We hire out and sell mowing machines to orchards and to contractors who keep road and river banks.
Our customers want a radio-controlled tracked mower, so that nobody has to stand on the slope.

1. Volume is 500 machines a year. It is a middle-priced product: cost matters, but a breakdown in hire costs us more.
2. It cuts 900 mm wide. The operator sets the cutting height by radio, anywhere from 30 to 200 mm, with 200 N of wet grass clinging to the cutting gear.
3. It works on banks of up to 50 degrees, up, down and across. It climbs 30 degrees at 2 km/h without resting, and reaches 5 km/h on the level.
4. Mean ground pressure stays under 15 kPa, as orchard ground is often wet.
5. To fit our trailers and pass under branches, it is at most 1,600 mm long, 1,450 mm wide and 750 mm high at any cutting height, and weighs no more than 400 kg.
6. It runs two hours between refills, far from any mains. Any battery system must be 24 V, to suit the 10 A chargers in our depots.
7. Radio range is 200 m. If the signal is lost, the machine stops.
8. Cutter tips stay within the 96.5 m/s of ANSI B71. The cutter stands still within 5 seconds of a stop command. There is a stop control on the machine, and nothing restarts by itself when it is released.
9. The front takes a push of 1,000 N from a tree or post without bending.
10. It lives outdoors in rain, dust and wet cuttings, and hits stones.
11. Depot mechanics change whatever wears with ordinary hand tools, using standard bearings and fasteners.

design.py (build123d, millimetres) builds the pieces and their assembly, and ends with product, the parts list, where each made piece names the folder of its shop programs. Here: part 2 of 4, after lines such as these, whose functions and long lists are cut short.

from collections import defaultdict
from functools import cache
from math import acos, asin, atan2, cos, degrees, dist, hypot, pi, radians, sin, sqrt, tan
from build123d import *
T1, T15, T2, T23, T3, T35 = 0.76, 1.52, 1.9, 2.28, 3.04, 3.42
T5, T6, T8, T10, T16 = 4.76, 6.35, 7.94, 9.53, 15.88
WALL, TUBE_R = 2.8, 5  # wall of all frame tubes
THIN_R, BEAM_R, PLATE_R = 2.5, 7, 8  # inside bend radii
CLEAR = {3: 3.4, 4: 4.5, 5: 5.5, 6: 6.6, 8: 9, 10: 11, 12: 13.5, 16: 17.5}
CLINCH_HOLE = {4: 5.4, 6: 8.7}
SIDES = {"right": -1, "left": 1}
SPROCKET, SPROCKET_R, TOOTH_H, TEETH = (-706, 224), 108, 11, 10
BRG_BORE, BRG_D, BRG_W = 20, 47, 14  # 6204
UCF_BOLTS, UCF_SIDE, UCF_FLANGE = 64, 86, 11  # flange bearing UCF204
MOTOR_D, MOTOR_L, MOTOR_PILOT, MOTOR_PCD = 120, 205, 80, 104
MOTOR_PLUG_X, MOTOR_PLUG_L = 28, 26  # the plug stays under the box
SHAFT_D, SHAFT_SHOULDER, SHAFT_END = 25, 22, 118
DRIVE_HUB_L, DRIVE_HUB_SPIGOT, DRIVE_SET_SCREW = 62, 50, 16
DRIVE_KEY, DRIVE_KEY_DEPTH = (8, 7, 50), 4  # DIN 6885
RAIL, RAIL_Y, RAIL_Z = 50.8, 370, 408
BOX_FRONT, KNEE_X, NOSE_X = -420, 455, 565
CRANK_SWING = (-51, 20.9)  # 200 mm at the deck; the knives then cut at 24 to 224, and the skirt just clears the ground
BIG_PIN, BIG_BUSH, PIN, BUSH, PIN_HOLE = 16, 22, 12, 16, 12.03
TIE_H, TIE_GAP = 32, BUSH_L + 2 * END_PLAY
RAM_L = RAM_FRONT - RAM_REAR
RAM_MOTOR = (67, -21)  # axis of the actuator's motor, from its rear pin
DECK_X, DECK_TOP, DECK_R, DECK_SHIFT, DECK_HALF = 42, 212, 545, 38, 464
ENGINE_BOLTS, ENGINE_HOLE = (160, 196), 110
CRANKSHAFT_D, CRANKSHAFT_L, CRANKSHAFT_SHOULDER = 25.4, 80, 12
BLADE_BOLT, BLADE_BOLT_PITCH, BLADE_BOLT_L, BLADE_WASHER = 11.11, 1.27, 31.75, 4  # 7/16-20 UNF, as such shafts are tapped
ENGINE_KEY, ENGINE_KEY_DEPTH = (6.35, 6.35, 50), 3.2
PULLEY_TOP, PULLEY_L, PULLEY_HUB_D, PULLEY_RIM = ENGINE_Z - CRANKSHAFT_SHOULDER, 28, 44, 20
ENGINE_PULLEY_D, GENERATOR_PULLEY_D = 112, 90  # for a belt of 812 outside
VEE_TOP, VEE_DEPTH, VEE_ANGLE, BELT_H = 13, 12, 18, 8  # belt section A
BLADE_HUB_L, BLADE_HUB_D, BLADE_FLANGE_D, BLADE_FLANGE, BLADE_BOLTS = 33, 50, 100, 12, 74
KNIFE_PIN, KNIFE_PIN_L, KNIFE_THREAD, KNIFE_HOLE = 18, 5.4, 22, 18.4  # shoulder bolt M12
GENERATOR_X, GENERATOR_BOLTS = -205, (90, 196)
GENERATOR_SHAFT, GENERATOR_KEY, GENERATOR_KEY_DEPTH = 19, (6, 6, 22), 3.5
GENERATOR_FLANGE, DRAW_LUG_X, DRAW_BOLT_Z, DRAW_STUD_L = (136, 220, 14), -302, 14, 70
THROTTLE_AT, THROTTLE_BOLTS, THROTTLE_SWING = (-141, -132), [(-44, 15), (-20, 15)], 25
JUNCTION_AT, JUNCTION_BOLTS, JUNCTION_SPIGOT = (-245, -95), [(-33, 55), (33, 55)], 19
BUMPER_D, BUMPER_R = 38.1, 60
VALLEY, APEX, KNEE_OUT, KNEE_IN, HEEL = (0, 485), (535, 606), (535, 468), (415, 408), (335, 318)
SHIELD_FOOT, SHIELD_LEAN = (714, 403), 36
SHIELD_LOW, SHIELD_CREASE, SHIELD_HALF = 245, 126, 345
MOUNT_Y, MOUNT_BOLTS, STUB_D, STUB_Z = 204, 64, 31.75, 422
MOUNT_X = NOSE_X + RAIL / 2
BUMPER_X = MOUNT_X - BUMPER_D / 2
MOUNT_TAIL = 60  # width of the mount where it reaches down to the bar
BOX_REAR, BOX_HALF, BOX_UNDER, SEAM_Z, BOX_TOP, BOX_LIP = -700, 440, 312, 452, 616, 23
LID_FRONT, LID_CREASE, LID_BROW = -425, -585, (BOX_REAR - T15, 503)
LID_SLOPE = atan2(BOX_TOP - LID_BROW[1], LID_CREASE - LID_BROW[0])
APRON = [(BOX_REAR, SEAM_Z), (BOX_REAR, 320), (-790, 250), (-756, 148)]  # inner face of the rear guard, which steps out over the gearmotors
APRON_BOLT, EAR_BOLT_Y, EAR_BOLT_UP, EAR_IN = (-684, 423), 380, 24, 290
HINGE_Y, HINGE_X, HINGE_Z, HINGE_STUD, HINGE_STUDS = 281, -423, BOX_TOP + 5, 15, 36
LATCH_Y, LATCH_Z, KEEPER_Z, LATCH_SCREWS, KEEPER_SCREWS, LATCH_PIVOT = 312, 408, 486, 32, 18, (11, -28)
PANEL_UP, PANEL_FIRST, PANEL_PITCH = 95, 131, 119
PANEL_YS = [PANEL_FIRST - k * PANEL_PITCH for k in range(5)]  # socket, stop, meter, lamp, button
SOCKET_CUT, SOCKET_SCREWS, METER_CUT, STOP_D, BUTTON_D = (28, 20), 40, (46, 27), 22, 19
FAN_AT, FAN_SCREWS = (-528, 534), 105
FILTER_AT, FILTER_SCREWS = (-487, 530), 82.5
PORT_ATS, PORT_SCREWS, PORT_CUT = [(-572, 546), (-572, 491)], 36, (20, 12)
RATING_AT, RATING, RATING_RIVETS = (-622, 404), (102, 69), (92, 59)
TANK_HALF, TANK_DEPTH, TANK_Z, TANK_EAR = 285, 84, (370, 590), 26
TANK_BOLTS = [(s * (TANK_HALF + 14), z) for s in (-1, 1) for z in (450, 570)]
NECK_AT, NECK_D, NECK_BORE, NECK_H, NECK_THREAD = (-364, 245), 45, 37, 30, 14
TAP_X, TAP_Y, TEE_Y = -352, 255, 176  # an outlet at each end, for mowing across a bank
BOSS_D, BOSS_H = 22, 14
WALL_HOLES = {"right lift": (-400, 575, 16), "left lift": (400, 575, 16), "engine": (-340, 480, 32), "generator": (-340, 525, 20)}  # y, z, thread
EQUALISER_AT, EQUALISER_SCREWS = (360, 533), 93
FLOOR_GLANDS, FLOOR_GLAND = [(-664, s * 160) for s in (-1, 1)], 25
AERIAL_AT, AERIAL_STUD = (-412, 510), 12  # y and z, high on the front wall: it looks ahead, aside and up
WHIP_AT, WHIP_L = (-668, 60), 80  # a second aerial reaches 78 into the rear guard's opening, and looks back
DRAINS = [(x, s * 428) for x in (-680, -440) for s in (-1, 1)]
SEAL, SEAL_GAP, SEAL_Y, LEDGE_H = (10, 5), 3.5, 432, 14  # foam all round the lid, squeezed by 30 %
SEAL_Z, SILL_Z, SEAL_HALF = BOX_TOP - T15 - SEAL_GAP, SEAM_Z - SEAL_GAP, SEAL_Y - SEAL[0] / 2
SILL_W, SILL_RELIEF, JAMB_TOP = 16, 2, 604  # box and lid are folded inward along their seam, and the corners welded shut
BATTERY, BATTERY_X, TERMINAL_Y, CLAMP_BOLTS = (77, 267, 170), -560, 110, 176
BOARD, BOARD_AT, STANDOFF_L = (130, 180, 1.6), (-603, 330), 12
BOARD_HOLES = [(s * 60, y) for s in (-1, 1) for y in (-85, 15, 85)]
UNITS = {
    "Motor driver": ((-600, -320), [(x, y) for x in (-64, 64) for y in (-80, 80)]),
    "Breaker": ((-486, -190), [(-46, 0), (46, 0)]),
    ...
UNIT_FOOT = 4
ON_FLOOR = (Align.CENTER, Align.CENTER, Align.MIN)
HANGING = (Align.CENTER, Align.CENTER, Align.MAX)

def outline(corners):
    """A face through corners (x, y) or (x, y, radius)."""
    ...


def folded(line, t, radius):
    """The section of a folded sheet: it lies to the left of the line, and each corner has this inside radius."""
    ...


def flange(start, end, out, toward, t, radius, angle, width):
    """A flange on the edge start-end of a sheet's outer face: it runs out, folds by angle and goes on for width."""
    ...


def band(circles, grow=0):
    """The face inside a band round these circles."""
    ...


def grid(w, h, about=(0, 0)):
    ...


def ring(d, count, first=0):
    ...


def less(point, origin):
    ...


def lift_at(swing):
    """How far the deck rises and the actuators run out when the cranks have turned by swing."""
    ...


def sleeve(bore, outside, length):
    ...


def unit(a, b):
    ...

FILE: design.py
def bumper_tube(corners, first_face, last_face, spare=BUMPER_D):
    """Tube through the corners, bent at the inner ones; its two ends face these ways."""
    first, last = unit(corners[0], corners[1]), unit(corners[-2], corners[-1])
    points = [Vector(corners[0]) - first * spare, *corners[1:-1], Vector(corners[-1]) + last * spare]
    with BuildPart() as tube:
        with BuildLine() as path:
            FilletPolyline(*points, radius=BUMPER_R) if len(points) > 2 else Line(*points)
        with BuildSketch(Plane(points[0], x_dir=(0, 0, 1), z_dir=first)):
            Circle(BUMPER_D / 2)
            Circle(BUMPER_D / 2 - WALL, mode=Mode.SUBTRACT)
        sweep(path=path.line)
        for at, out in ((corners[0], first_face), (corners[-1], last_face)):
            with Locations(Plane(at, x_dir=(0, 0, 1), z_dir=out).location):
                Box(2 * BUMPER_D, 3 * BUMPER_D, 2 * BUMPER_D, align=ON_FLOOR, mode=Mode.SUBTRACT)
    return tube.part


def mitre_face(inner, end, beyond):
    return (unit(inner, end) + unit(end, beyond)).normalized()


def other_side(point):
    return (-point[0], point[1])


def from_valley(*points):
    return [less(p, VALLEY) for p in points]


BOW = from_valley(other_side(APEX), VALLEY, APEX, KNEE_OUT, KNEE_IN)
BAR = from_valley(other_side(KNEE_IN), other_side(HEEL), HEEL, KNEE_IN)
KNEE_TURN = Pos(*less(KNEE_OUT, VALLEY)) * Rot(0, 0, degrees(atan2(*less(KNEE_IN, KNEE_OUT)[::-1])))
KNEE = [tuple((KNEE_TURN.inverse() * Pos(*p)).position)[:2] for p in from_valley(APEX, KNEE_OUT, KNEE_IN, HEEL)]
KNEE_FACES = (mitre_face(*KNEE[2::-1]), unit(*KNEE[2:]))


@cache
def make_bumper_bow():
    return bumper_tube(BOW[1:-1], mitre_face(*BOW[2::-1]), mitre_face(*BOW[-3:]))


@cache
def make_bumper_knee():
    return bumper_tube(KNEE[1:-1], *KNEE_FACES)


@cache
def make_bumper_bar():
    return bumper_tube(BAR, unit(BAR[1], BAR[0]), unit(*BAR[-2:]))


SHIELD_PLANE = Plane((SHIELD_FOOT[0], 0, SHIELD_FOOT[1]), x_dir=(0, 1, 0), z_dir=(cos(radians(SHIELD_LEAN)), 0, sin(radians(SHIELD_LEAN))))
BOW_START, BOW_WAY = Vector(BUMPER_X, *VALLEY), unit((0, *VALLEY), (0, *APEX))
CREASE_START = SHIELD_PLANE.from_local_coords((0, SHIELD_CREASE, -T2))
CREASE_END = BOW_START + BOW_WAY * ((CREASE_START - BOW_START).dot(SHIELD_PLANE.z_dir) / BOW_WAY.dot(SHIELD_PLANE.z_dir))
SHIELD_CORNER = CREASE_START + (CREASE_END - CREASE_START) * (SHIELD_HALF / CREASE_END.Y)
ROOF_PLANE = Plane(BOW_START, x_dir=BOW_WAY, z_dir=(CREASE_START - BOW_START).cross(BOW_WAY))


@cache
def make_shield():
    """Its face is z = 0, with x across the machine and y up the slope."""
    high = SHIELD_PLANE.to_local_coords(SHIELD_CORNER).Y
    with BuildPart() as shield:
        with BuildSketch():
            Polygon((-SHIELD_LOW, 0), (SHIELD_LOW, 0), (SHIELD_HALF, high), (0, SHIELD_CREASE), (-SHIELD_HALF, high), align=None)
            for s in (-1, 1):
                with Locations([(s * (32 + 44 * k), 74 + 2 * k) for k in range(5)]):
                    SlotOverall(80, 18, rotation=90 + s * 28, mode=Mode.SUBTRACT)
        extrude(amount=-T2)
        add(flange((4 - SHIELD_LOW, 0, 0), (SHIELD_LOW - 4, 0, 0), (0, -1, 0), (0, 0, -1), T2, 10, 90 + SHIELD_LEAN, 36))
        for s in (-1, 1):
            foot, way = Vector(s * SHIELD_LOW, 0), unit((s * SHIELD_LOW, 0), (s * SHIELD_HALF, high))
            add(flange(foot + way * 6, foot + way * 200, Vector(way.Y, -way.X) * s, (0, 0, -1), T2, THIN_R, 75, 24))
    return shield.part


@cache
def make_shield_roof():
    """It closes the gap between the shield and the bow, whose axis is its x axis."""
    start, end = [ROOF_PLANE.to_local_coords(p) for p in (CREASE_START, SHIELD_CORNER)]
    back = -BUMPER_D / 2
    with BuildPart() as roof:
        with BuildSketch():
            Polygon((start.X * back / start.Y + 0.5, back), (start.X + 0.5, start.Y), (end.X, end.Y), (end.X, back), align=None)
        extrude(amount=T2 / 2, both=True)
    return roof.part


STUB_L = SHIELD_FOOT[0] - (STUB_Z - SHIELD_FOOT[1]) * tan(radians(SHIELD_LEAN)) - T2 / cos(radians(SHIELD_LEAN)) - MOUNT_X - T8


@cache
def make_bumper_stub():
    with BuildPart() as stub:
        with BuildSketch(Plane.YZ):
            Circle(STUB_D / 2)
            Circle(STUB_D / 2 - WALL, mode=Mode.SUBTRACT)
        extrude(amount=STUB_L + STUB_D)
        split(bisect_by=Plane((STUB_L, 0, 0), z_dir=SHIELD_PLANE.z_dir), keep=Keep.BOTTOM)
    return stub.part


@cache
def make_bumper_mount():
    with BuildPart() as plate:
        with BuildSketch():
            with Locations((0, 10)):
                RectangleRounded(MOUNT_BOLTS + 34, 60, 6)
            RectangleRounded(MOUNT_TAIL, RAIL_Z - HEEL[1] + 10, 6, align=(Align.CENTER, Align.MAX))
            with Locations(ring(MOUNT_BOLTS, 2) + [(0, STUB_Z - RAIL_Z)]):  # the middle hole vents the stub
                Circle(CLEAR[8] / 2, mode=Mode.SUBTRACT)
        extrude(amount=T8)
    return plate.part


# ================================================================ Box and tank
BOX_AT = (BOX_FRONT, BOX_UNDER)  # origin of the box's sheets, in x and z
LID_AT = (LID_FRONT, BOX_TOP)  # origin of the lid's sheets
UNIT_SCREWS = [(at[0] + x, at[1] + y) for at, screws in UNITS.values() for x, y in screws]
STANDOFFS = [(BOARD_AT[0] + x, BOARD_AT[1] + y) for x, y in BOARD_HOLES]
CLAMP_XS = [BATTERY_X + s * CLAMP_BOLTS / 2 for s in (-1, 1)]
LATCH_HOLES = [(s * LATCH_Y + k * LATCH_SCREWS / 2, LATCH_Z) for s in (-1, 1) for k in (-1, 1)]
KEEPER_HOLES = [(s * LATCH_Y + k * KEEPER_SCREWS / 2, KEEPER_Z) for s in (-1, 1) for k in (-1, 1)]
HINGE_YS = [s * HINGE_Y + k * HINGE_STUDS / 2 for s in (-1, 1) for k in (-1, 1)]
EQUALISER_HOLES = [(EQUALISER_AT[0], EQUALISER_AT[1] + s * EQUALISER_SCREWS / 2) for s in (-1, 1)]
PANEL = Plane((LID_BROW[0] + PANEL_UP * cos(LID_SLOPE), 0, LID_BROW[1] + PANEL_UP * sin(LID_SLOPE)), x_dir=(0, -1, 0), z_dir=(-sin(LID_SLOPE), 0, cos(LID_SLOPE)))


@cache
def make_box_tub():
    """Front wall, floor and rear wall; it is also the frame's rear cross member."""
    line = [(BOX_REAR + SILL_W, SILL_Z), (BOX_REAR, SILL_Z), (BOX_REAR, BOX_UNDER), (BOX_FRONT, BOX_UNDER), (BOX_FRONT, BOX_TOP - T23), (BOX_FRONT + BOX_LIP, BOX_TOP - T23)]
    with BuildPart() as tub:
        extrude(Plane.XZ * folded([less(p, BOX_AT) for p in line], T23, THIN_R), BOX_HALF, both=True)
        with BuildSketch():
            for d, spots in ((CLINCH_HOLE[4], UNIT_SCREWS), (4.2, STANDOFFS), (CLEAR[6], [(x, 0) for x in CLAMP_XS] + DRAINS),
                             (FLOOR_GLAND + 0.5, FLOOR_GLANDS), (AERIAL_STUD + 0.5, [WHIP_AT])):
                with Locations([(x - BOX_FRONT, y) for x, y in spots]):
                    Circle(d / 2)
        extrude(amount=T23, mode=Mode.SUBTRACT)
        with BuildSketch(Plane.YZ):
            ports = [(y, z, d + 0.5) for y, z, d in [*WALL_HOLES.values(), (*AERIAL_AT, AERIAL_STUD)]]
            for y, z, d in ports + [(*p, CLINCH_HOLE[6]) for p in TANK_BOLTS] + [(*p, CLEAR[4]) for p in EQUALISER_HOLES]:
                with Locations((y, z - BOX_UNDER)):
                    Circle(d / 2)
        extrude(amount=-T23, mode=Mode.SUBTRACT)
        with BuildSketch(Plane.YZ.offset(BOX_REAR - BOX_FRONT)):
            with Locations([(y, z - BOX_UNDER) for y, z in LATCH_HOLES]):
                Circle(CLINCH_HOLE[4] / 2)
        extrude(amount=T23, mode=Mode.SUBTRACT)
        with Locations([(HINGE_X + HINGE_STUD - BOX_FRONT, y, BOX_TOP - BOX_UNDER) for y in HINGE_YS]):
            Hole(CLEAR[5] / 2, T23)
    return tub.part


@cache
def make_seal_ledge():
    """Its origin is on the front wall, at the height of the seal's seat."""
    with BuildPart() as ledge:
        extrude(Plane.XZ * folded([(0, -LEDGE_H), (0, 0), (-SEAL[0], 0)], T1, 1), SEAL_HALF - SILL_RELIEF, both=True)
    return ledge.part


RIVET_SPOTS = grid(*RATING_RIVETS, RATING_AT)


SIDE_BEND = THIN_R + T2
SILL_X = BOX_REAR + SILL_W + 0.5


def sill(start, end, out, s):
    """The flange that an edge of the side sheet at s turns in to meet the seal."""
    return flange((*start, -s * T2 / 2), (*end, -s * T2 / 2), out, (0, 0, s), T2, THIN_R, 90, SILL_W - SIDE_BEND)


def box_side(s, rivets):
    edge = SILL_Z - SIDE_BEND
    top = [(BOX_FRONT, edge), (SILL_X - SILL_RELIEF, edge), (SILL_X - SILL_RELIEF, SILL_Z), (BOX_REAR + T23, SILL_Z), (BOX_REAR + T23, APRON[1][1])]
    with BuildPart() as side:
        with BuildSketch():
            add(outline([less(p, BOX_AT) for p in APRON[2:] + [(-510, APRON[-1][1]), (BOX_FRONT, 250)] + top]))
            for d, spot in [(MOTOR_D + 4, SPROCKET), (CLINCH_HOLE[6], APRON_BOLT)] + [(3.3, p) for p in rivets]:
                with Locations(less(spot, BOX_AT)):
                    Circle(d / 2, mode=Mode.SUBTRACT)
        extrude(amount=T2 / 2, both=True)
        add(sill(less((SILL_X, edge), BOX_AT), less((BOX_FRONT - T23 - 0.5, edge), BOX_AT), (0, 1, 0), s))
    return side.part


@cache
def make_box_side_right():
    return box_side(SIDES["right"], RIVET_SPOTS)


@cache
def make_box_side_left():
    return box_side(SIDES["left"], [])


@cache
def make_rating_plate():
    with BuildPart() as plate:
        with BuildSketch():
            RectangleRounded(*RATING, 3)
            with Locations(grid(*RATING_RIVETS)):
                Circle(3.2 / 2, mode=Mode.SUBTRACT)
        extrude(amount=T1)
    return plate.part


EAR_WAY = unit(APRON[-1], APRON[-2])
EAR_PLANE = Plane((APRON[-1][0] + EAR_WAY.X * EAR_BOLT_UP, 0, APRON[-1][1] + EAR_WAY.Y * EAR_BOLT_UP), x_dir=(0, -1, 0), z_dir=(-EAR_WAY.Y, 0, EAR_WAY.X))


@cache
def make_rear_guard():
    """It hangs behind the box; its two ears shield the gearmotors."""
    half, rear = BOX_HALF + T2 - THIN_R, BOX_REAR - BOX_FRONT
    top, first = [p[1] - BOX_UNDER for p in APRON[:2]]
    with BuildPart() as guard:
        extrude(Plane.XZ * folded([less(p, BOX_AT) for p in APRON[::-1]], T15, THIN_R), half, both=True)
        slope = unit(APRON[2], APRON[1])
        with BuildSketch(Plane((rear, 0, first), x_dir=(0, -1, 0), z_dir=(-slope.Y, 0, slope.X))):
            edge = [(EAR_IN, -200), (EAR_IN, -58), (EAR_IN - 36, -15, 25)]
            add(outline(edge + [(-c[0], *c[1:]) for c in edge[::-1]]))
        extrude(amount=120, both=True, mode=Mode.SUBTRACT)
        with BuildSketch(Plane.YZ):
            with Locations([(y, z - BOX_UNDER) for y, z in LATCH_HOLES]):
                Circle(CLEAR[4] / 2)
        extrude(amount=rear - 10, mode=Mode.SUBTRACT)
        for s in (-1, 1):
            add(flange((rear - T15, s * half, first + 10), (rear - T15, s * half, top), (0, s, 0), (1, 0, 0), T15, THIN_R, 90, 23))
        with BuildSketch(Plane.XZ):
            Polygon((rear + 14, first + 10), (rear + 30, first + 10), (rear + 30, top - 20), align=None)
            with Locations(less(APRON_BOLT, BOX_AT)):
                Circle(CLEAR[6] / 2)
        extrude(amount=2 * half, both=True, mode=Mode.SUBTRACT)
        with Locations([Pos(-BOX_FRONT, 0, -BOX_UNDER) * EAR_PLANE.location * Pos(s * EAR_BOLT_Y, 0) for s in (-1, 1)]):
            Cylinder(CLEAR[6] / 2, 4 * T15, mode=Mode.SUBTRACT)
    return guard.part


@cache
def make_guard_tab():
    reach = BOX_HALF - EAR_BOLT_Y
    with BuildPart() as tab:
        with BuildSketch():
            add(outline([(-14, -14, 6), (reach, -14), (reach, 14), (-14, 14, 6)]))
            Circle(6 / 2, mode=Mode.SUBTRACT)
        extrude(amount=-T6)
    return tab.part


LID_LINE = [less(p, LID_AT) for p in [LID_AT, (LID_CREASE, BOX_TOP), LID_BROW, (LID_BROW[0], SEAM_Z), (BOX_REAR + SILL_W, SEAM_Z)]]


@cache
def make_lid():
    to_lid = Pos(-LID_FRONT, 0, -BOX_TOP)
    socket, stop, meter, lamp, button = [(-y, 0) for y in PANEL_YS]
    with BuildPart() as lid:
        extrude(Plane.XZ * folded(LID_LINE, T15, THIN_R), BOX_HALF, both=True)
        with BuildSketch(Plane(to_lid * PANEL.location)):
            with Locations(socket):
                RectangleRounded(*SOCKET_CUT, 1)
                with Locations(ring(SOCKET_SCREWS, 2)):
                    Circle(CLEAR[3] / 2)
            with Locations(stop):
                Circle((STOP_D + 0.3) / 2)
            with Locations(meter):
                Rectangle(*METER_CUT)
            with Locations(lamp, button):
                Circle((BUTTON_D + 0.3) / 2)
        extrude(amount=-2 * T15, mode=Mode.SUBTRACT)
        with Locations([to_lid * Pos(HINGE_X - HINGE_STUD, y, BOX_TOP) for y in HINGE_YS]):
            Hole(CLEAR[5] / 2, T15)
        with Locations([to_lid * Pos(LID_BROW[0], y, z) * Rot(0, -90, 0) for y, z in KEEPER_HOLES]):
            Hole(CLEAR[4] / 2, T15)
    return lid.part


def lid_side_blank(s):
    """The sheet with its two sills: along the seam, and up the front wall."""
    front, crease, brow, foot, _ = LID_LINE
    jamb, edge = less((BOX_FRONT - T23 - SEAL_GAP - SIDE_BEND, SEAM_Z + SIDE_BEND), LID_AT)
    start, top = less((SILL_X, JAMB_TOP), LID_AT)
    with BuildPart() as side:
        with BuildSketch():
            add(outline([front, (*crease, THIN_R + T15), (*brow, THIN_R + T15), (*foot, THIN_R + T15), (start - SILL_RELIEF, foot[1]), (start - SILL_RELIEF, edge),
                         (jamb, edge), (jamb, top + SILL_RELIEF), (0, top + SILL_RELIEF)]))
        extrude(amount=T2 / 2, both=True)
        add(sill((start, edge), (jamb - 0.5, edge), (0, -1, 0), s))
        add(sill((jamb, edge + 0.5), (jamb, top), (1, 0, 0), s))
    return side.part


@cache
def make_lid_side_right():
    with BuildPart() as side:
        add(lid_side_blank(SIDES["right"]))
        with BuildSketch():
            with Locations(less(FAN_AT, LID_AT)):
                with PolarLocations(0, 12):
                    add(band([(21, 0, 1.5), (55, 0, 5.8)]))
                with Locations(ring(27, 12, 15)):
                    Circle(1.8)
                Circle(4)
                with Locations(grid(FAN_SCREWS, FAN_SCREWS)):
                    Circle(CLEAR[4] / 2)
        extrude(amount=T2, both=True, mode=Mode.SUBTRACT)
    return side.part


@cache
def make_lid_side_left():
    with BuildPart() as side:
        add(lid_side_blank(SIDES["left"]))
        with BuildSketch():
            with Locations(less(FILTER_AT, LID_AT)):
                RectangleRounded(80, 80, 18)
                with Locations(grid(FILTER_SCREWS, FILTER_SCREWS)):
                    Circle(CLEAR[4] / 2)
            with Locations([less(p, LID_AT) for p in PORT_ATS]):
                RectangleRounded(*PORT_CUT, 1)
                with Locations(ring(PORT_SCREWS, 2)):
                    Circle(CLEAR[3] / 2)
        extrude(amount=T2, both=True, mode=Mode.SUBTRACT)
    return side.part


@cache
def make_battery_tray():
    a, b = BATTERY[0] + 0.5 - THIN_R, BATTERY[1] / 2 + 0.5 - THIN_R
    with BuildPart() as tray:
        Box(2 * a, 2 * b, T15, align=ON_FLOOR)
        for s in (-1, 1):
            add(flange((s * a, 4 - b, 0), (s * a, b - 4, 0), (s, 0, 0), (0, 0, 1), T15, THIN_R, 90, 16))
            add(flange((4 - a, s * b, 0), (a - 4, s * b, 0), (0, s, 0), (0, 0, 1), T15, THIN_R, 90, 16))
    return tray.part


@cache
def make_battery_clamp():
    with BuildPart() as bar:
        extrude(Plane.YZ * folded([(-18, 16), (-18, 0), (18, 0), (18, 16)], T2, THIN_R), CLAMP_BOLTS / 2 + 12, both=True)
        with Locations(ring(CLAMP_BOLTS, 2)):
            Hole(CLEAR[6] / 2)
    return bar.part


TANK_H = TANK_Z[1] - TANK_Z[0]
TANK_X = BOX_FRONT + T23


@cache
def make_tank_shell():
    """Top, front and bottom; its origin is at the bottom of the back plate."""
    with BuildPart() as shell:
        extrude(Plane.XZ * folded([(0, 0), (TANK_DEPTH, 0), (TANK_DEPTH, TANK_H), (0, TANK_H)], T15, THIN_R), TANK_HALF, both=True)
        with Locations((NECK_AT[0] - TANK_X, NECK_AT[1], TANK_H)):
            Hole((NECK_BORE + 4.3) / 2, T15)
        with Locations([(TAP_X - TANK_X, s * TAP_Y, 0) for s in (-1, 1)]):
            Hole((BOSS_D - 3.7) / 2, T15)
    return shell.part


@cache
def make_tank_back():
    with BuildPart() as back:
        with BuildSketch():
            with Locations((0, TANK_H / 2)):
                RectangleRounded(2 * (TANK_HALF + TANK_EAR), TANK_H + 8, 4)
            with Locations([(y, z - TANK_Z[0]) for y, z in TANK_BOLTS]):
                Circle(CLEAR[6] / 2, mode=Mode.SUBTRACT)
        extrude(amount=-T23)
    return back.part


@cache
def make_tank_end():
    r = THIN_R + T15
    with BuildPart() as end:
        extrude(outline([(0, 0), (TANK_DEPTH, 0, r), (TANK_DEPTH, TANK_H, r), (0, TANK_H)]), T15 / 2, both=True)
    return end.part


NECK_COLLAR, NECK_RELIEF_D, NECK_RELIEF = 50, 42, 4


@cache
def make_tank_neck():
    """Threaded M45 x 2 for the cap."""
    run = NECK_H - NECK_THREAD
    with BuildPart() as neck:
        with BuildSketch(Plane.XZ):
            Polygon((NECK_BORE / 2, -T15), (NECK_BORE / 2 + 2, -T15), (NECK_BORE / 2 + 2, 0), (NECK_COLLAR / 2, 0), (NECK_COLLAR / 2, run - NECK_RELIEF), (NECK_RELIEF_D / 2, run - NECK_RELIEF),
                    (NECK_RELIEF_D / 2, run), (NECK_D / 2, run), (NECK_D / 2, NECK_H - 1.5), (NECK_D / 2 - 1.5, NECK_H), (NECK_BORE / 2, NECK_H), align=None)
        revolve(axis=Axis.Z)
    return neck.part


@cache
def make_tank_boss():
    """Tapped M10 x 1 for the fuel tap."""
    with BuildPart() as boss:
        Cylinder(BOSS_D / 2, BOSS_H, align=ON_FLOOR)
        Cylinder(BOSS_D / 2 - 2, T15, align=HANGING)
        Hole(10 / 2)
    return boss.part


@cache
def make_relay_board():
    with BuildPart() as board:
        with BuildSketch():
            RectangleRounded(*BOARD[:2], 3)
            with Locations(BOARD_HOLES):
                Circle(3.2 / 2, mode=Mode.SUBTRACT)
        extrude(amount=BOARD[2])
    return board.part


# ================================================================ Bought: fasteners and bearings
FLANGE_HEADS = {6: (14, 1.4, 10, 6.6), 8: (18, 1.8, 13, 8.1), 10: (22, 2.2, 15, 9.2)}  # flange, its height, across flats, head
HEXAGONS = {3: (5.5, 2.4), 4: (7, 3.2), 5: (8, 4.7), 6: (10, 5.2), 8: (13, 6.8), 10: (16, 8.4), 12: (18, 10.8), 16: (24, 14.8)}  # across flats, nut
HEX_HEADS = {BLADE_BOLT: (15.88, 7.1), 16: (24, 10)}  # across flats, head
LOCK_NUTS = {3: 4, 4: 5, 5: 6.2, 6: 7, 8: 9.2, 10: 11.4, 12: 12, 16: 19.6}
PAN_HEADS = {3: (5.6, 2.4), 4: (8, 3.1)}


def hexagon(across):
    with BuildSketch() as sketch:
        RegularPolygon(across / 2, 6, major_radius=False)
    return sketch.sketch


@cache
def make_flange_bolt(d, length):
    wide, thick, across, high = FLANGE_HEADS[d]
    with BuildPart() as bolt:
        Cylinder(wide / 2, thick, align=ON_FLOOR)
        extrude(hexagon(across), high)
        Cylinder(d / 2, length, align=HANGING)
    return bolt.part


@cache
def make_hex_bolt(d, length):
    with BuildPart() as bolt:
        extrude(hexagon(HEX_HEADS[d][0]), HEX_HEADS[d][1])
        Cylinder(d / 2, length, align=HANGING)
    return bolt.part


@cache
def make_pan_screw(d, length):
    wide, high = PAN_HEADS[d]
    with BuildPart() as screw:
        Cylinder(wide / 2, high, align=ON_FLOOR)
        fillet(screw.edges().sort_by(Axis.Z)[-1], high / 2)
        with Locations((0, 0, high)):
            for turn in (0, 90):
                Box(d, d / 5, high, rotation=(0, 0, turn), mode=Mode.SUBTRACT)
        Cylinder(d / 2, length, align=HANGING)
    return screw.part


@cache
def make_nut(d, locking=False):
    across, high = HEXAGONS[d]
    with BuildPart() as nut:
        extrude(hexagon(across), high)
        if locking:
            Cylinder(0.45 * across, LOCK_NUTS[d], align=ON_FLOOR)
        Hole(d / 2)
    return nut.part


@cache
def make_flange_nut():
    with BuildPart() as nut:
        add(make_nut(16, True))
        Cone(17.25, 14, 4, align=ON_FLOOR)
        Hole(16 / 2)
    return nut.part


@cache
def make_knife_bolt():
    """Its origin is on the shoulder's end, which bears on the bar."""
    with BuildPart() as bolt:
        Cylinder(12 / 2, KNIFE_THREAD, align=HANGING)
        Cylinder(KNIFE_PIN / 2, KNIFE_PIN_L, align=ON_FLOOR)
        with Locations((0, 0, KNIFE_PIN_L)):
            Cylinder(16, 4, align=ON_FLOOR)
        chamfer(bolt.edges().sort_by(Axis.Z)[-1], 2)
        extrude(Pos(0, 0, KNIFE_PIN_L + 4) * hexagon(8), -6, mode=Mode.SUBTRACT)
    return bolt.part


@cache
def make_thin_nut(d, across, high):
    with BuildPart() as nut:
        extrude(hexagon(across), high)
        Hole(d / 2)
    return nut.part


@cache
def make_sleeve(bore, outside, length):
    return sleeve(bore, outside, length)


@cache
def make_clinch_nut(d):
    wide, high = {4: (7.9, 2), 6: (11, 4)}[d]
    with BuildPart() as nut:
        Cylinder(wide / 2, high, align=ON_FLOOR)
        Cylinder(CLINCH_HOLE[d] / 2, 0.9, align=HANGING)
        Hole(d / 2)
    return nut.part


@cache
def make_rod(d, length):
    with BuildPart() as rod:
        Cylinder(d / 2, length, align=HANGING)
    return rod.part


@cache
def make_set_screw(d, length):
    with BuildPart() as screw:
        Cylinder(d / 2, length, align=HANGING)
        extrude(hexagon(d / 2), -d / 2, mode=Mode.SUBTRACT)
    return screw.part


@cache
def make_rivet():
    grip = T1 + T2
    with BuildPart() as rivet:
        Cylinder(3 / 2, grip, align=HANGING)
        Cone(2.6, 1.2, 1.6, align=ON_FLOOR)
        with Locations((0, 0, -grip)):
            Cone(1.2, 2.6, 1.6, align=HANGING)
    return rivet.part


def clip_wire(d):
    return d / 8 + 0.5


@cache
def make_clevis_pin(d, length, grip):
    head, high, hole = {12: (20, 4, 3.2), 16: (25, 4.5, 4)}[d]
    with BuildPart() as pin:
        Cylinder(head / 2, high, align=ON_FLOOR)
        chamfer(pin.edges().sort_by(Axis.Z)[-1], 1.2)
        Cylinder((d - 0.05) / 2, length, align=HANGING)
        chamfer(pin.edges().sort_by(Axis.Z)[0], 1.5)
        with Locations(Pos(0, 0, hole / 2 - grip - clip_wire(d) - 0.1) * Rot(0, 90, 0)):
            Cylinder(hole / 2, 2 * d, mode=Mode.SUBTRACT)
    return pin.part

@cache
def make_r_clip(d):
    wire, a = clip_wire(d), radians(35)
    hump = [Vector(x, y) * (d + wire) / 2 for x, y in ((-cos(a), sin(a)), (0, 1), (cos(a), sin(a)))]
    with BuildPart() as clip:
        with BuildLine() as path:
            leg = Line((d, 0), (-1.3 * d, 0))
            eye = JernArc(leg @ 1, (-1, 0), 0.42 * d, -235)
            Spline(eye @ 1, hump[0], tangents=(eye % 1, (sin(a), cos(a))))
            ThreePointArc(*hump)
            JernArc(hump[2], (sin(a), -cos(a)), 0.3 * d, 100)
        with BuildSketch(Plane.YZ.offset(d)):
            Circle(wire / 2)
        sweep(path=path.line)
    return clip.part


@cache
def make_circlip(groove_d, inside, t):
    with BuildPart() as clip:
        with BuildSketch():
            Circle(groove_d / 2)
            Circle(inside / 2, mode=Mode.SUBTRACT)
            Rectangle(groove_d, 9, align=(Align.MIN, Align.CENTER), mode=Mode.SUBTRACT)
        extrude(amount=t)
    return clip.part


def key_section(key):
    with BuildSketch(Plane.YZ) as sketch:
        SlotOverall(key[2], key[0], rotation=90)
    return sketch.sketch


@cache
def make_key(key):
    with BuildPart() as bar:
        extrude(key_section(key), key[1])
    return bar.part


def key_seat(shaft_d, depth, z):
    return Pos(shaft_d / 2 - depth, 0, z)


@cache
def make_flange_bearing():
    """Its mounting face is z = 0."""
    with BuildPart() as housing:
        with BuildSketch():
            RectangleRounded(UCF_SIDE, UCF_SIDE, 11)
            with Locations(grid(UCF_BOLTS, UCF_BOLTS)):
                Circle(12 / 2, mode=Mode.SUBTRACT)
        extrude(amount=UCF_FLANGE)
        Cylinder(31, 25.5, align=ON_FLOOR)
        Hole(30 / 2)
        with Locations(Pos(0, 0, 18) * Rot(0, 90, 0)):  # grease nipple
            with Locations((0, 0, 30)):
                Cylinder(3.5, 14, align=ON_FLOOR)
    return housing.part


UCF_RING_AT, UCF_RING_L, UCF_SCREW = 2.3, 31, 27


@cache
def make_flange_bearing_ring():
    with BuildPart() as inner:
        add(sleeve(BRG_BORE, 29.9, UCF_RING_L))
        with Locations(Pos(0, 0, UCF_SCREW) * Rot(0, 90, 0)):
            Cylinder(6 / 2, BRG_BORE, align=ON_FLOOR, mode=Mode.SUBTRACT)
    return inner.part


# ================================================================ Bought: drives
def thrust_collar(d, z, play=0):
    """The shoulder by which a bought unit's own bearings hold its shaft; with play, its seat in the case."""
    return Pos(0, 0, z) * Solid.make_cylinder((d + 10 + play) / 2, 10)


@cache
def make_gearmotor():
    """Its mounting face is z = 0, and its shaft points to +z."""
    with BuildPart() as case:
        Cylinder(MOTOR_D / 2, 80, align=HANGING)
        Cylinder(52, MOTOR_L - 25, align=HANGING)
        with Locations((0, 0, -80)), PolarLocations(53, 16):
            Box(8, 5, MOTOR_L - 115, align=HANGING)
        Cylinder(50, MOTOR_L - 4, align=HANGING)
        with Locations([(x, y, 4 - MOTOR_L) for x, y in ring(80, 4, 45)]):
            Cylinder(4.5, 4, align=HANGING)
        with Locations((MOTOR_PLUG_X, 0, 4 - MOTOR_L)):  # keyed socket, drawn with the plug in it
            Cylinder(14, 4 + MOTOR_PLUG_L, align=HANGING)
            with Locations((0, 0, -8)):
                Cylinder(17, 12, align=HANGING)
        Cylinder(MOTOR_PILOT / 2, 6, align=ON_FLOOR)
        with Locations((0, 0, 6)):
            Hole(35.2 / 2, 46)
        add(thrust_collar(35, -40, 0.2), mode=Mode.SUBTRACT)
        with Locations(ring(MOTOR_PCD, 4, 45)):
            Cylinder(8 / 2, 18, align=HANGING, mode=Mode.SUBTRACT)
    return case.part


DRIVE_KEY_AT = key_seat(SHAFT_D, DRIVE_KEY_DEPTH, SHAFT_SHOULDER + DRIVE_HUB_L / 2)


@cache
def make_gearmotor_shaft():
    with BuildPart() as shaft:
        with Locations((0, 0, -40)):
            Cylinder(35 / 2, 40 + SHAFT_SHOULDER, align=ON_FLOOR)
        add(thrust_collar(35, -40))
        Cylinder((SHAFT_D - 0.02) / 2, SHAFT_SHOULDER + DRIVE_HUB_L, align=ON_FLOOR)
        Cylinder((BRG_BORE - 0.02) / 2, SHAFT_END, align=ON_FLOOR)
        chamfer(shaft.edges().sort_by(Axis.Z)[-1], 1)
        extrude(DRIVE_KEY_AT * key_section(DRIVE_KEY), DRIVE_KEY[1], mode=Mode.SUBTRACT)
    return shaft.part


RAM_PLATE, RAM_CASE, RAM_COLLAR, RAM_TUBE, RAM_ROD_D, RAM_MOTOR_END = 23, 31, 133, 251, 25, 130
RAM_EYE = 13


@cache
def make_actuator_eye():
    with BuildPart() as eye:
        with BuildSketch(Plane.XZ):
            add(outline([(-13, -13, 10), (RAM_PLATE, -13), (RAM_PLATE, 13), (-13, 13, 10)]))
            Circle(PIN_HOLE / 2, mode=Mode.SUBTRACT)
        extrude(amount=RAM_EYE, both=True)
        Box(2 * RAM_PLATE, 11, 40, mode=Mode.SUBTRACT)
        with Locations((RAM_PLATE, 0, 0)):
            Box(RAM_CASE - RAM_PLATE, 44, 44, align=(Align.MIN, Align.CENTER, Align.CENTER))
    return eye.part


@cache
def make_actuator_case():
    """Worm gear case and motor; the rod points to +x from the rear pin."""
    with BuildPart() as case:
        with BuildSketch(Plane.XZ):
            add(outline([(RAM_CASE, 22), (RAM_CASE, -32), (42, -47, 3), (84, -47, 4), (84, 22, 4)]))
        extrude(amount=22, both=True)
        with BuildSketch(Plane.YZ.offset(84)):
            Circle(21)
            with Locations((0, -22)):
                RectangleRounded(30, 48, 4)
        extrude(amount=RAM_COLLAR - 84)
        with BuildSketch(Plane.XZ.offset(-22)):
            with Locations(RAM_MOTOR):
                Circle(28)
        extrude(amount=22 - RAM_MOTOR_END)
        with BuildSketch(Plane.XZ.offset(15)):
            with Locations((110, -38), (123, -38), (110, -24)):
                Circle(3)
        extrude(amount=1.5)
        with BuildSketch(Plane.XZ.offset(22)):  # sunk screws of the gear cover
            with Locations((RAM_CASE + 6, -24), (78, -24)):
                Circle(3.5)
                RegularPolygon(2.6, 6, mode=Mode.SUBTRACT)
        extrude(amount=-3, mode=Mode.SUBTRACT)
    return case.part


@cache
def make_actuator_motor_cap():
    with BuildPart() as cap:
        Cylinder(29, 8, align=ON_FLOOR)
        chamfer(cap.edges().sort_by(Axis.Z)[-1], 2)
        Cylinder(13, 11, align=ON_FLOOR)
        with Locations(ring(44, 2)):
            Cylinder(3.5, 10, align=ON_FLOOR)
    return cap.part


@cache
def make_actuator_tube():
    with BuildPart() as tube:
        with BuildSketch(Plane.YZ.offset(RAM_COLLAR)):
            Circle(19)
            with Locations((0, -15)):  # channel of the limit switches
                RectangleRounded(22, 30, 3)
            Circle((RAM_ROD_D + 0.2) / 2, mode=Mode.SUBTRACT)
        extrude(amount=RAM_TUBE - RAM_COLLAR)
        with BuildSketch(Plane.YZ.offset(RAM_TUBE)):  # end cap, with the wiper
            Circle(20)
            with Locations((0, -15)):
                RectangleRounded(24, 32, 4)
            Circle((RAM_ROD_D + 0.2) / 2, mode=Mode.SUBTRACT)
        extrude(amount=-4)
    return tube.part


@cache
def make_actuator_rod():
    """Its origin is the front pin."""
    with BuildPart() as rod:
        with BuildSketch(Plane.YZ.offset(14)):
            Circle(RAM_ROD_D / 2)
        extrude(amount=-(14 + RAM_L - RAM_COLLAR + lift_at(CRANK_SWING[0])[1] - 1))
        for s in (-1, 1):
            with Locations((0, s * (TIE_GAP / 2 + T5 + 4.8), 0)):
                Box(52, 10, 40, mode=Mode.SUBTRACT)
        Cylinder(PIN_HOLE / 2, 40, rotation=(90, 0, 0), mode=Mode.SUBTRACT)
    return rod.part


ENGINE_DECKLINE, SHROUD_TOP, SCREEN_R, SCREEN_H = 195, 303, 108, 28
EXHAUST_AT, EXHAUST_BOLTS = (225, -75, 140), 52
DIPSTICK_AT, STARTER_AT, FUEL_PUMP_AT = (-112, 128, 268), (-45, -140), (-55, 166, 212)
SPOUT_D, PUMP_SPOUT, HOSE_D = 6.5, 36, 11
FUEL_FILTER_AT, FILTER_SPOUT = (-82, FUEL_PUMP_AT[1], 286), 30


@cache
def make_engine_block():
    """Its origin is on the crankshaft's axis, in the mounting face; the cylinder points to +x."""
    with BuildPart() as block:
        Cylinder(120, 66, align=ON_FLOOR)
        with Locations((0, 0, 66)):  # the sump's joint
            Cylinder(130, 12)
        with Locations(grid(*ENGINE_BOLTS)):
            Cylinder(17, 30, align=ON_FLOOR)
        with BuildSketch(Plane.XY.offset(66)):
            RectangleRounded(240, 226, 70)
        extrude(amount=ENGINE_DECKLINE - 66)
        with BuildSketch(Plane.YZ.offset(110)):
            with Locations((10, 138)):
                RectangleRounded(130, 100, 30)
        extrude(amount=90)
        for k in range(7):  # cooling fins
            with BuildSketch(Plane.YZ.offset(126 + 10 * k)):
                with Locations((10, 134)):
                    RectangleRounded(168, 122, 20)
            extrude(amount=4)
        with BuildSketch(Plane.YZ.offset(192)):  # head
            with Locations((10, 140)):
                RectangleRounded(170, 110, 14)
        extrude(amount=76)
        with BuildSketch(Plane.YZ.offset(268)):  # rocker cover
            with Locations((35, 146)):
                RectangleRounded(110, 96, 16)
        extrude(amount=44, taper=8)
        with Locations((150, 140, ENGINE_DECKLINE)):  # carburettor and intake
            Box(130, 120, 55, align=HANGING)
        with Locations((120, 165, 140)):
            Cylinder(24, 40, align=HANGING)
        with Locations((*STARTER_AT, ENGINE_DECKLINE)):
            Cylinder(36, 115, align=HANGING)
        with Locations(Pos(20, 105, 105) * Rot(-90, 0, 0)):  # oil filter
            Cylinder(34, 70, align=ON_FLOOR)
        with Locations((*DIPSTICK_AT[:2], 50)):
            Cylinder(13, DIPSTICK_AT[2] - 50, align=ON_FLOOR)
            with Locations((14, -16)):
                Cylinder(40, 26, align=ON_FLOOR)
        with Locations((FUEL_PUMP_AT[0], FUEL_PUMP_AT[1] - 30, 180)):
            Box(30, 70, 10)
        with Locations(FUEL_PUMP_AT):
            Cylinder(10, FUEL_PUMP_AT[2] - 175, align=HANGING)
            Cylinder(22, 26, rotation=(90, 0, 0))
            Cylinder(HOSE_D / 2, PUMP_SPOUT, rotation=(0, 90, 0), align=ON_FLOOR)
        Cylinder(35.2 / 2, 60, align=ON_FLOOR, mode=Mode.SUBTRACT)
        add(thrust_collar(35, 50, 0.2), mode=Mode.SUBTRACT)
        with Locations(grid(*ENGINE_BOLTS)):
            Cylinder(10 / 2, 24, align=ON_FLOOR, mode=Mode.SUBTRACT)
        with Locations(Pos(EXHAUST_AT) * Rot(90, 0, 0)):
            Cylinder(12, 30, align=HANGING, mode=Mode.SUBTRACT)
            with Locations(ring(EXHAUST_BOLTS, 2)):
                Cylinder(8 / 2, 18, align=HANGING, mode=Mode.SUBTRACT)
    return block.part


@cache
def make_engine_shroud():
    rows = [(ENGINE_DECKLINE, 140, 292), (235, 140, 292), (268, 136, 280), (290, 128, 254), (SHROUD_TOP - 5, 114, 220)]  # z, half width, nose
    with BuildPart() as shroud:
        loft([Pos(0, 0, z) * band([(0, 0, half), (nose - 62, 72 - half, 62), (nose - 62, half - 72, 62)]) for z, half, nose in rows])
        with Locations((0, 0, 270)):
            Cone(133, 122, SHROUD_TOP + 7 - 270, align=ON_FLOOR)
        loft([Pos(0, 0, z) * band([(60, 0, half), (nose - 24, 36 - half, 24), (nose - 24, half - 36, 24)]) for z, half, nose in ((275, 92, 262), (SHROUD_TOP, 74, 226))])
        with BuildSketch(Plane.XY.offset(SHROUD_TOP)):  # recess for the label
            with Locations((174, 0)):
                RectangleRounded(84, 112, 8)
        extrude(amount=-1.5, mode=Mode.SUBTRACT)
        ribs = [shroud.part.find_intersection_points(Axis((400, 0, z), (-1, 0, 0)))[0][0] for z in range(248, 290, 8)]
        with Locations(ribs):
            Cylinder(1.5, 104, rotation=(90, 0, 0))
        with Locations([Pos(x, s * y, 222) * Rot(0, 0, s * turn) * Rot(0, 90, 0) for x, y, turn in ((-90, 107, 130), (105, 135, 88)) for s in (-1, 1)]):  # screws
            Cylinder(7, 4)
            Cylinder(5, 12)
    return shroud.part


@cache
def make_engine_screen():
    with BuildPart() as screen:
        Cylinder(SCREEN_R, SCREEN_H, align=ON_FLOOR)
        Cylinder(SCREEN_R + 11, 3, align=ON_FLOOR)  # foot, with its screws
        with Locations(ring(2 * SCREEN_R + 13, 4, 45)):
            Cylinder(4, 6, align=ON_FLOOR)
        Cylinder(SCREEN_R - 5, SCREEN_H, align=ON_FLOOR, mode=Mode.SUBTRACT)
        with Locations((0, 0, SCREEN_H / 2)), PolarLocations(SCREEN_R, 48):
            Box(16, 6, SCREEN_H - 10, mode=Mode.SUBTRACT)
        with BuildSketch(Plane.XY.offset(SCREEN_H)):
            for r in range(94, 25, -11):
                Circle(r + 2)
                Circle(r - 2, mode=Mode.SUBTRACT)
            Circle(17)
            with PolarLocations(0, 8, angular_range=180):
                Rectangle(2 * SCREEN_R - 4, 3)
        extrude(amount=-3)
    return screen.part


@cache
def make_engine_air_filter():
    rows = [(0, 198, 94, 30), (26, 206, 100, 34), (60, 200, 96, 34), (80, 182, 82, 32), (88, 150, 58, 24)]  # z, length, width, corner
    with BuildPart() as box:
        for z, length, width, corner in rows:
            with BuildSketch(Plane.XY.offset(z)):
                RectangleRounded(length, width, corner)
        loft()
        with BuildSketch(Plane.XY.offset(22)):  # seam
            RectangleRounded(210, 104, 36)
        extrude(amount=6)
        with Locations((-12, 0, 88)), GridLocations(0, 15, 1, 3):
            Box(90, 6, 4)
        with Locations((0, 52, 48)):  # flat for the label
            Box(100, 8, 28, mode=Mode.SUBTRACT)
        with Locations((82, -8, 62)):  # knob
            Cylinder(15, 24, align=ON_FLOOR)
            Box(30, 6, 33, align=ON_FLOOR)
    return box.part


@cache
def make_engine_oil_cap():
    with BuildPart() as cap:
        Cylinder(22, 22, align=ON_FLOOR)
        fillet(cap.edges().sort_by(Axis.Z)[-1], 4)
        with PolarLocations(23, 12):
            Cylinder(3, 44, mode=Mode.SUBTRACT)
    return cap.part


@cache
def make_engine_fuel_filter():
    """The fuel runs along x; its clip stands on the pump."""
    with BuildPart() as case:
        Cylinder(13, 30, rotation=(0, 90, 0))
        fillet(case.edges().filter_by(GeomType.CIRCLE), 4)
        Cylinder(14.5, 5, rotation=(0, 90, 0))
        Cylinder(SPOUT_D / 2, FILTER_SPOUT, rotation=(0, -90, 0), align=ON_FLOOR)
        Cylinder(HOSE_D / 2, FILTER_SPOUT, rotation=(0, 90, 0), align=ON_FLOOR)
        pump = less(FUEL_PUMP_AT, FUEL_FILTER_AT)
        with BuildSketch(Plane.XZ):
            add(band([(0, -10, 4), (pump[0], pump[2] + 20, 4)]))
            with Locations(pump[::2]):
                Circle(22, mode=Mode.SUBTRACT)
        extrude(amount=4, both=True)
    return case.part


THROTTLE_HEEL = (14, 8)
THROTTLE_PIVOT = 2 + THROTTLE_HEEL[0] * sin(radians(THROTTLE_SWING)) + THROTTLE_HEEL[1] * cos(radians(THROTTLE_SWING))
THROTTLE_OUTLET = (0, 29, 7)


@cache
def make_throttle_base():
    """Its origin is on the cover, under the lever's pivot."""
    with BuildPart() as base:
        with BuildSketch():
            add(outline([(-56, -4, 4), (20, -4, 4), (20, THROTTLE_OUTLET[1], 4), (-56, THROTTLE_OUTLET[1], 4)]))
            with Locations(THROTTLE_BOLTS):
                Circle(CLEAR[6] / 2, mode=Mode.SUBTRACT)
        extrude(amount=2)
        with BuildSketch(Plane.XZ.offset(-2)):
            add(outline([(-10, 0), (10, 0), (10, THROTTLE_PIVOT + 10, 9), (-10, THROTTLE_PIVOT + 10, 9)]))
        extrude(amount=2 - THROTTLE_OUTLET[1])
        with Locations(Pos(0, 2, THROTTLE_PIVOT) * Rot(90, 0, 0)):
            Cylinder(3, 6, align=ON_FLOOR)
            with Locations((0, 0, 4)):
                Cylinder(6, 3, align=ON_FLOOR)
    return base.part


@cache
def make_throttle_lever():
    """Its origin is its pivot; its heel meets the base at choke and at idle."""
    half, drop = THROTTLE_HEEL
    with BuildPart() as lever:
        with BuildSketch(Plane.XZ):
            add(outline([(-half, -drop), (half, -drop), (6, 12), (-4, 38), (-14, 38), (-9, 10)]))
            Circle(3.02, mode=Mode.SUBTRACT)
        extrude(amount=2, both=True)
        with BuildSketch(Plane.XZ):
            add(band([(-9, 34, 7), (-11, 50, 7)]))
        extrude(amount=6, both=True)
    return lever.part


JUNCTION, JUNCTION_NOZZLE, JUNCTION_GLAND = (50, 56, 34), (11, -45, 18), (-14, -45, 18)


@cache
def make_loom_junction():
    """The conduit and the generator's cable end in it, and the leads to engine and generator leave it."""
    with BuildPart() as box:
        with BuildSketch():
            with Locations((0, 45)):
                RectangleRounded(86, 42, 8)
            with Locations(JUNCTION_BOLTS):
                Circle(CLEAR[6] / 2, mode=Mode.SUBTRACT)
        extrude(amount=2)
        Box(*JUNCTION, align=ON_FLOOR)
        fillet(box.edges().group_by(Axis.Z)[-1], 4)
        for at, radius in ((JUNCTION_NOZZLE, 13), (JUNCTION_GLAND, 9)):
            with Locations(Pos(at) * Rot(-90, 0, 0)):
                Cylinder(radius, 20, align=ON_FLOOR)
        Cylinder(JUNCTION_SPIGOT / 2, 6, align=HANGING)
    return box.part


ENGINE_KEY_AT = key_seat(CRANKSHAFT_D, ENGINE_KEY_DEPTH, -CRANKSHAFT_SHOULDER - (PULLEY_L + BLADE_HUB_L) / 2)
GENERATOR_SHOULDER = DECK_TOP - PULLEY_TOP
GENERATOR_KEY_AT = key_seat(GENERATOR_SHAFT, GENERATOR_KEY_DEPTH, -GENERATOR_SHOULDER - PULLEY_L / 2)


def keyed_shaft(collar_d, shoulder, d, length, key, key_at, tapped):
    with BuildPart() as shaft:
        Cylinder((d - 0.02) / 2, length, align=HANGING)
        chamfer(shaft.edges().sort_by(Axis.Z)[0], 1)
        with Locations((0, 0, -shoulder)):
            Cylinder(collar_d / 2, shoulder + 60, align=ON_FLOOR)
        add(thrust_collar(collar_d, 50))
        extrude(key_at * key_section(key), key[1], mode=Mode.SUBTRACT)
        with Locations((0, 0, -length)):
            Cylinder(tapped / 2, 3 * tapped, align=ON_FLOOR, mode=Mode.SUBTRACT)
    return shaft.part


@cache
def make_crankshaft():
    return keyed_shaft(35, CRANKSHAFT_SHOULDER, CRANKSHAFT_D, CRANKSHAFT_L, ENGINE_KEY, ENGINE_KEY_AT, BLADE_BOLT)


@cache
def make_silencer():
    """Its origin is on the exhaust port, with the engine's axes."""
    can = (0, -95, -76)
    with BuildPart() as silencer:
        with BuildSketch(Plane.XZ):
            SlotOverall(EXHAUST_BOLTS + 24, 40)
            with Locations(ring(EXHAUST_BOLTS, 2)):
                Circle(CLEAR[8] / 2, mode=Mode.SUBTRACT)
        extrude(amount=8)
        with BuildLine() as pipe:
            FilletPolyline((0, -4, 0), (0, can[1], 0), can, radius=30)
        with BuildSketch(Plane.XZ.offset(4)):
            Circle(14)
        sweep(path=pipe.line)
        with Locations(Pos(can) * Pos(18, 0) * Rot(0, 90, 0)):
            Cylinder(42, 140)
            Cylinder(12, 100, align=ON_FLOOR)
            with Locations([(0, 0, z) for z in (-62, 30, 62)]):  # wire guard
                Cylinder(52, 3)
            with PolarLocations(51, 10):
                Cylinder(2, 140)
            with Locations((0, 0, 100)):
                Hole(10, 25)
    return silencer.part


GENERATOR_H = 160


@cache
def make_generator():
    length, width, thick = GENERATOR_FLANGE
    with BuildPart() as case:
        with BuildSketch():
            RectangleRounded(length, width, 16)
        extrude(amount=thick)
        Cylinder(58, GENERATOR_H - 15, align=ON_FLOOR)
        with Locations((0, 0, 32)), PolarLocations(60, 20, 9):
            Box(10, 4, 100, align=ON_FLOOR)
        Cylinder(26, GENERATOR_H, align=ON_FLOOR)
        with Locations((-length / 2, 0, 0)):
            Box(26, 24, 2 * DRAW_BOLT_Z, align=(Align.MIN, Align.CENTER, Align.MIN))
        with Locations(Pos(-length / 2, 0, DRAW_BOLT_Z) * Rot(0, -90, 0)):
            Hole(8 / 2, 22)
        with Locations(grid(*GENERATOR_BOLTS)):
            Cylinder(8 / 2, thick, align=ON_FLOOR, mode=Mode.SUBTRACT)
        Cylinder(25.2 / 2, 60, align=ON_FLOOR, mode=Mode.SUBTRACT)
        add(thrust_collar(25, 50, 0.2), mode=Mode.SUBTRACT)
    return case.part


@cache
def make_generator_shaft():
    return keyed_shaft(25, GENERATOR_SHOULDER, GENERATOR_SHAFT, GENERATOR_SHOULDER + PULLEY_L - 1, GENERATOR_KEY, GENERATOR_KEY_AT, 6)


@cache
def make_belt():
    circles = [(0, 0, ENGINE_PULLEY_D / 2), (GENERATOR_X - DECK_X, 0, GENERATOR_PULLEY_D / 2)]
    path = band(circles).outer_wire()
    inner = VEE_TOP / 2 - BELT_H * tan(radians(VEE_ANGLE))
    with BuildPart() as belt:
        with BuildSketch(Plane.XZ):
            with Locations((ENGINE_PULLEY_D / 2, 0)):
                Polygon((0, -VEE_TOP / 2), (0, VEE_TOP / 2), (-BELT_H, inner), (-BELT_H, -inner), align=None)
        sweep(path=path, is_frenet=False)
    return belt.part


# ================================================================ Bought: box fittings and electrics
LID_OPEN = 120  # 9 degrees past its balance


def hinge_leaf(way, knuckles):
    with BuildPart() as leaf:
        with Locations((way * 15, 0, -3.5)):
            Box(19, 60, 3)
        for y, length in knuckles:
            with Locations((0, y, 0)):
                Cylinder(4.8, length, rotation=(90, 0, 0))
                with Locations((way * 4, 0, -3.5)):
                    Box(6, length, 3)
        with Locations([(way * HINGE_STUD, s * HINGE_STUDS / 2, -5) for s in (-1, 1)]):
            Cylinder(5 / 2, 10, align=HANGING)
    return leaf.part


@cache
def make_hinge_fixed_leaf():
    a = radians(LID_OPEN)
    on_stop = lambda r: (-r * cos(a) - 2 * sin(a), r * sin(a) - 2 * cos(a))
    with BuildPart() as leaf:
        add(hinge_leaf(1, [(-20.1, 19.8), (20.1, 19.8)]))
        Cylinder(2.5, 40, rotation=(90, 0, 0))
        for y in (-20, 20):
            with BuildSketch(Plane.XZ.offset(y)):
                Polygon((2, -3), (10, -3), on_stop(9), on_stop(3), align=None)
            extrude(amount=4, both=True)
    return leaf.part


@cache
def make_hinge_moving_leaf():
    with BuildPart() as leaf:
        add(hinge_leaf(-1, [(0, 20)]))
        Cylinder(2.52, 40, rotation=(90, 0, 0), mode=Mode.SUBTRACT)
    return leaf.part


LATCH_GRIP = 59  # from the latch's screws up to the lip of its keeper


@cache
def make_latch_base():
    """It lies on z = 0, with y upward."""
    with BuildPart() as base:
        with BuildSketch():
            with Locations((0, -4)):
                Rectangle(22, 62)
            SlotOverall(LATCH_SCREWS + 12, 14)
            with Locations(ring(LATCH_SCREWS, 2)):
                Circle(CLEAR[4] / 2, mode=Mode.SUBTRACT)
        extrude(amount=2)
        with Locations([(s * 10.1, LATCH_PIVOT[1], 0) for s in (-1, 1)]):
            Box(1.8, 12, LATCH_PIVOT[0] + 5, align=ON_FLOOR)
        with Locations((0, *LATCH_PIVOT[::-1])):
            Cylinder(2, 22, rotation=(0, 90, 0))
    return base.part


@cache
def make_latch_lever():
    out, down = LATCH_PIVOT
    with BuildPart() as lever:
        with BuildSketch(Plane.YZ):
            add(outline([(down - 12, out - 3), (32, out - 5), (32, out + 5, 3), (down - 12, out + 3)]))
            with Locations((down, out)):
                Circle(2.02, mode=Mode.SUBTRACT)
        extrude(amount=9, both=True)
        with BuildSketch(Plane.XY.offset(out - 5)):  # bail
            with Locations((0, (LATCH_GRIP + 24) / 2)):
                RectangleRounded(34, LATCH_GRIP - 16, 8)
                RectangleRounded(26, LATCH_GRIP - 24, 4, mode=Mode.SUBTRACT)
        extrude(amount=4)
    return lever.part


@cache
def make_latch_keeper():
    lip = LATCH_Z + LATCH_GRIP - KEEPER_Z
    with BuildPart() as keeper:
        with BuildSketch():
            SlotOverall(KEEPER_SCREWS + 16, 16)
            Rectangle(14, 3 - lip, align=(Align.CENTER, Align.MAX))
            with Locations(ring(KEEPER_SCREWS, 2)):
                Circle(CLEAR[4] / 2, mode=Mode.SUBTRACT)
        extrude(amount=2)
        with Locations((0, lip - 1.5, 0)):
            Box(14, 3, 11.5, align=ON_FLOOR)
    return keeper.part


@cache
def make_gland(d):
    with BuildPart() as gland:
        extrude(hexagon(d + 4), 4)
        Cylinder(d / 2 + 2, 22, align=ON_FLOOR)
        fillet(gland.edges().sort_by(Axis.Z)[-1], 3)
        Cylinder(d / 2, 9, align=HANGING)
        Hole(d / 2 - 3.5)
    return gland.part


LOOM_SOCKET_L, LOOM_PLUG_L = 12, 44


@cache
def make_loom_socket():
    with BuildPart() as socket:
        Cylinder(20, 4, align=ON_FLOOR)
        Cylinder(15, 14, align=ON_FLOOR)
        Cylinder(32 / 2, LOOM_SOCKET_L, align=HANGING)
    return socket.part


@cache
def make_loom_plug():
    with BuildPart() as plug:
        with Locations((0, 0, 5)):
            Cylinder(20, 18, align=ON_FLOOR)
            with PolarLocations(21, 12):
                Cylinder(2.5, 18, align=ON_FLOOR, mode=Mode.SUBTRACT)
            Cylinder(14, LOOM_PLUG_L - 5, align=ON_FLOOR)
        Cylinder(15, 14, align=ON_FLOOR, mode=Mode.SUBTRACT)
    return plug.part


@cache
def make_fuel_cap():
    with BuildPart() as cap:
        Cylinder(31, NECK_THREAD + 10, align=ON_FLOOR)
        chamfer(cap.edges().sort_by(Axis.Z)[-1], 5)
        with PolarLocations(33, 12):
            Cylinder(3.5, 32, mode=Mode.SUBTRACT)
        Cylinder(4, NECK_THREAD + 16, align=ON_FLOOR)  # breather, with its roll-over valve
        Cylinder(NECK_D / 2, NECK_THREAD - 2, align=ON_FLOOR, mode=Mode.SUBTRACT)
        Cylinder(1, NECK_THREAD + 16, align=ON_FLOOR, mode=Mode.SUBTRACT)
    return cap.part


TAP_SPOUT, TAP_THREAD, TAP_RING = (24, 0, 15), 12, 1


@cache
def make_fuel_tap():
    with BuildPart() as tap:
        Cylinder(10 / 2, TAP_THREAD, align=HANGING)
        extrude(hexagon(17), 8)
        Cylinder(7, 23, align=ON_FLOOR)
        with Locations((0, 0, 25)):
            Box(6, 24, 4)
        with Locations(Pos(0, 0, TAP_SPOUT[2]) * Rot(0, 90, 0)):
            Cylinder(SPOUT_D / 2, TAP_SPOUT[0], align=ON_FLOOR)
            Cylinder(2.3, TAP_SPOUT[0], align=ON_FLOOR, mode=Mode.SUBTRACT)
        with Locations((0, 0, TAP_SPOUT[2] + 2.5)):
            Hole(2.6, 32)
    return tap.part


TEE_ARM = 22


@cache
def make_fuel_tee():
    """Its run lies along y, and its branch points to +x."""
    with BuildPart() as tee:
        Box(10, 10, 10)
        for d, mode in ((SPOUT_D, Mode.ADD), (4.6, Mode.SUBTRACT)):
            Cylinder(d / 2, 2 * TEE_ARM, rotation=(90, 0, 0), mode=mode)
            Cylinder((d - 0.1 * (mode == Mode.SUBTRACT)) / 2, TEE_ARM, rotation=(0, 90, 0), align=ON_FLOOR, mode=mode)
    return tee.part


@cache
def make_hose_clip():  # drawn as one with the end of the hose that it squeezes on to the spout
    with BuildPart() as clip:
        Cylinder(HOSE_D / 2, 12, align=HANGING)
        with Locations((0, 0, -6)):
            Cylinder(HOSE_D / 2 + 0.8, 6)
            with Locations([(HOSE_D / 2, y) for y in (-2.5, 2.5)]):
                Box(6, 0.8, 6, align=(Align.MIN, Align.CENTER, Align.CENTER))
        Hole(SPOUT_D / 2)
    return clip.part


@cache
def make_lid_seal(length):
    with BuildPart() as strip:
        Box(SEAL[0], length, SEAL[1], align=ON_FLOOR)
    return strip.part


REAR_SEAL_X = BOX_REAR + SILL_W - 0.5 - SEAL[0] / 2
SIDE_SEAL_X = (REAR_SEAL_X - SEAL[0] / 2, BOX_FRONT - T23 - SEAL[1])
JAMB_SEAL_Z = (SILL_Z, BOX_TOP - T15 - 1)
AERIAL_STUD_L = 14


@cache
def make_aerial():
    with BuildPart() as puck:
        Cylinder(15, 14, align=ON_FLOOR)
        fillet(puck.edges().sort_by(Axis.Z)[-1], 7)
        Cylinder(AERIAL_STUD / 2, AERIAL_STUD_L, align=HANGING)
    return puck.part


@cache
def make_whip_aerial():
    with BuildPart() as whip:
        Cone(5, 3.5, WHIP_L, align=ON_FLOOR)
        fillet(whip.edges().sort_by(Axis.Z)[-1], 2.5)
        Cylinder(9, 10, align=ON_FLOOR)
        Cylinder(AERIAL_STUD / 2, AERIAL_STUD_L, align=HANGING)
    return whip.part


@cache
def make_battery():
    with BuildPart() as battery:
        with BuildSketch():
            RectangleRounded(*BATTERY[:2], 4)
        extrude(amount=BATTERY[2])
        fillet(battery.edges().group_by(Axis.Z)[0], 3)
        with Locations([(0, s * TERMINAL_Y, BATTERY[2]) for s in (-1, 1)]):
            Cylinder(8, 8, align=ON_FLOOR)
    return battery.part


def footed(name, foot, body, studs=()):
    """An electrical unit: a foot with its screw holes, a case, and terminal studs on top."""
    with BuildPart() as case:
        with BuildSketch():
            RectangleRounded(*foot, 4)
            with Locations(UNITS[name][1]):
                Circle(CLEAR[4] / 2, mode=Mode.SUBTRACT)
        extrude(amount=UNIT_FOOT)
        with BuildSketch():
            RectangleRounded(*body[:2], 4)
        extrude(amount=body[2])
        with Locations([(x, y, body[2]) for x, y in studs]):
            Cylinder(4.5, STUD_H, align=ON_FLOOR)
    return case.part


STUD_H = 8
CASES = {  # foot, case, terminals
    "Motor driver": ((140, 200), (112, 190, 52), {"plus": (40, 78), "minus": (40, 50), "right": (-40, 40), "left": (-20, 78), "signal": (10, 60)}),
    "Breaker": ((104, 36), (78, 36, 52), {"in": (-30, 8), "out": (30, 8), "small in": (-30, -8), "small out": (30, -8)}),
    "Contactor": ((78, 56), (50, 56, 72), {"in": (14, 16), "out": (-14, 16), "small out": (0, 16), "coil plus": (14, -2), "coil minus": (-14, -2), "small in": (0, -2),
                                           "hold in": (0, -19), "hold out": (-14, -19)}),
    "Bus block": ((50, 108), (46, 80, 32), {f"{pole} {k}": (x, 42 - 14 * k) for pole, x in (("plus", 12), ("minus", -12)) for k in range(1, 6)}),
    "Starter solenoid": ((78, 42), (48, 42, 58), {"in": (-13, -9), "out": (13, -9), "coil": (0, 12)}),
    "Starter fuse": ((104, 32), (78, 32, 24), {"in": (-28, 0), "out": (28, 0)}),
    "Regulator": ((80, 104), (80, 76, 30), {"in": (26, -26), "plus": (0, -26), "minus": (-26, -26), "resistor": (24, 30), "return": (0, 30), "run": (-24, 30)}),
    "Brake resistor": ((44, 110), (40, 84, 24), {"in": (10, 30), "out": (-10, 30)}),
    "Receiver": ((72, 30), (46, 30, 16), {"drive": (-14, 0), "relays": (0, 0), "aerial": (14, -7), "whip": (14, 7)}),
}
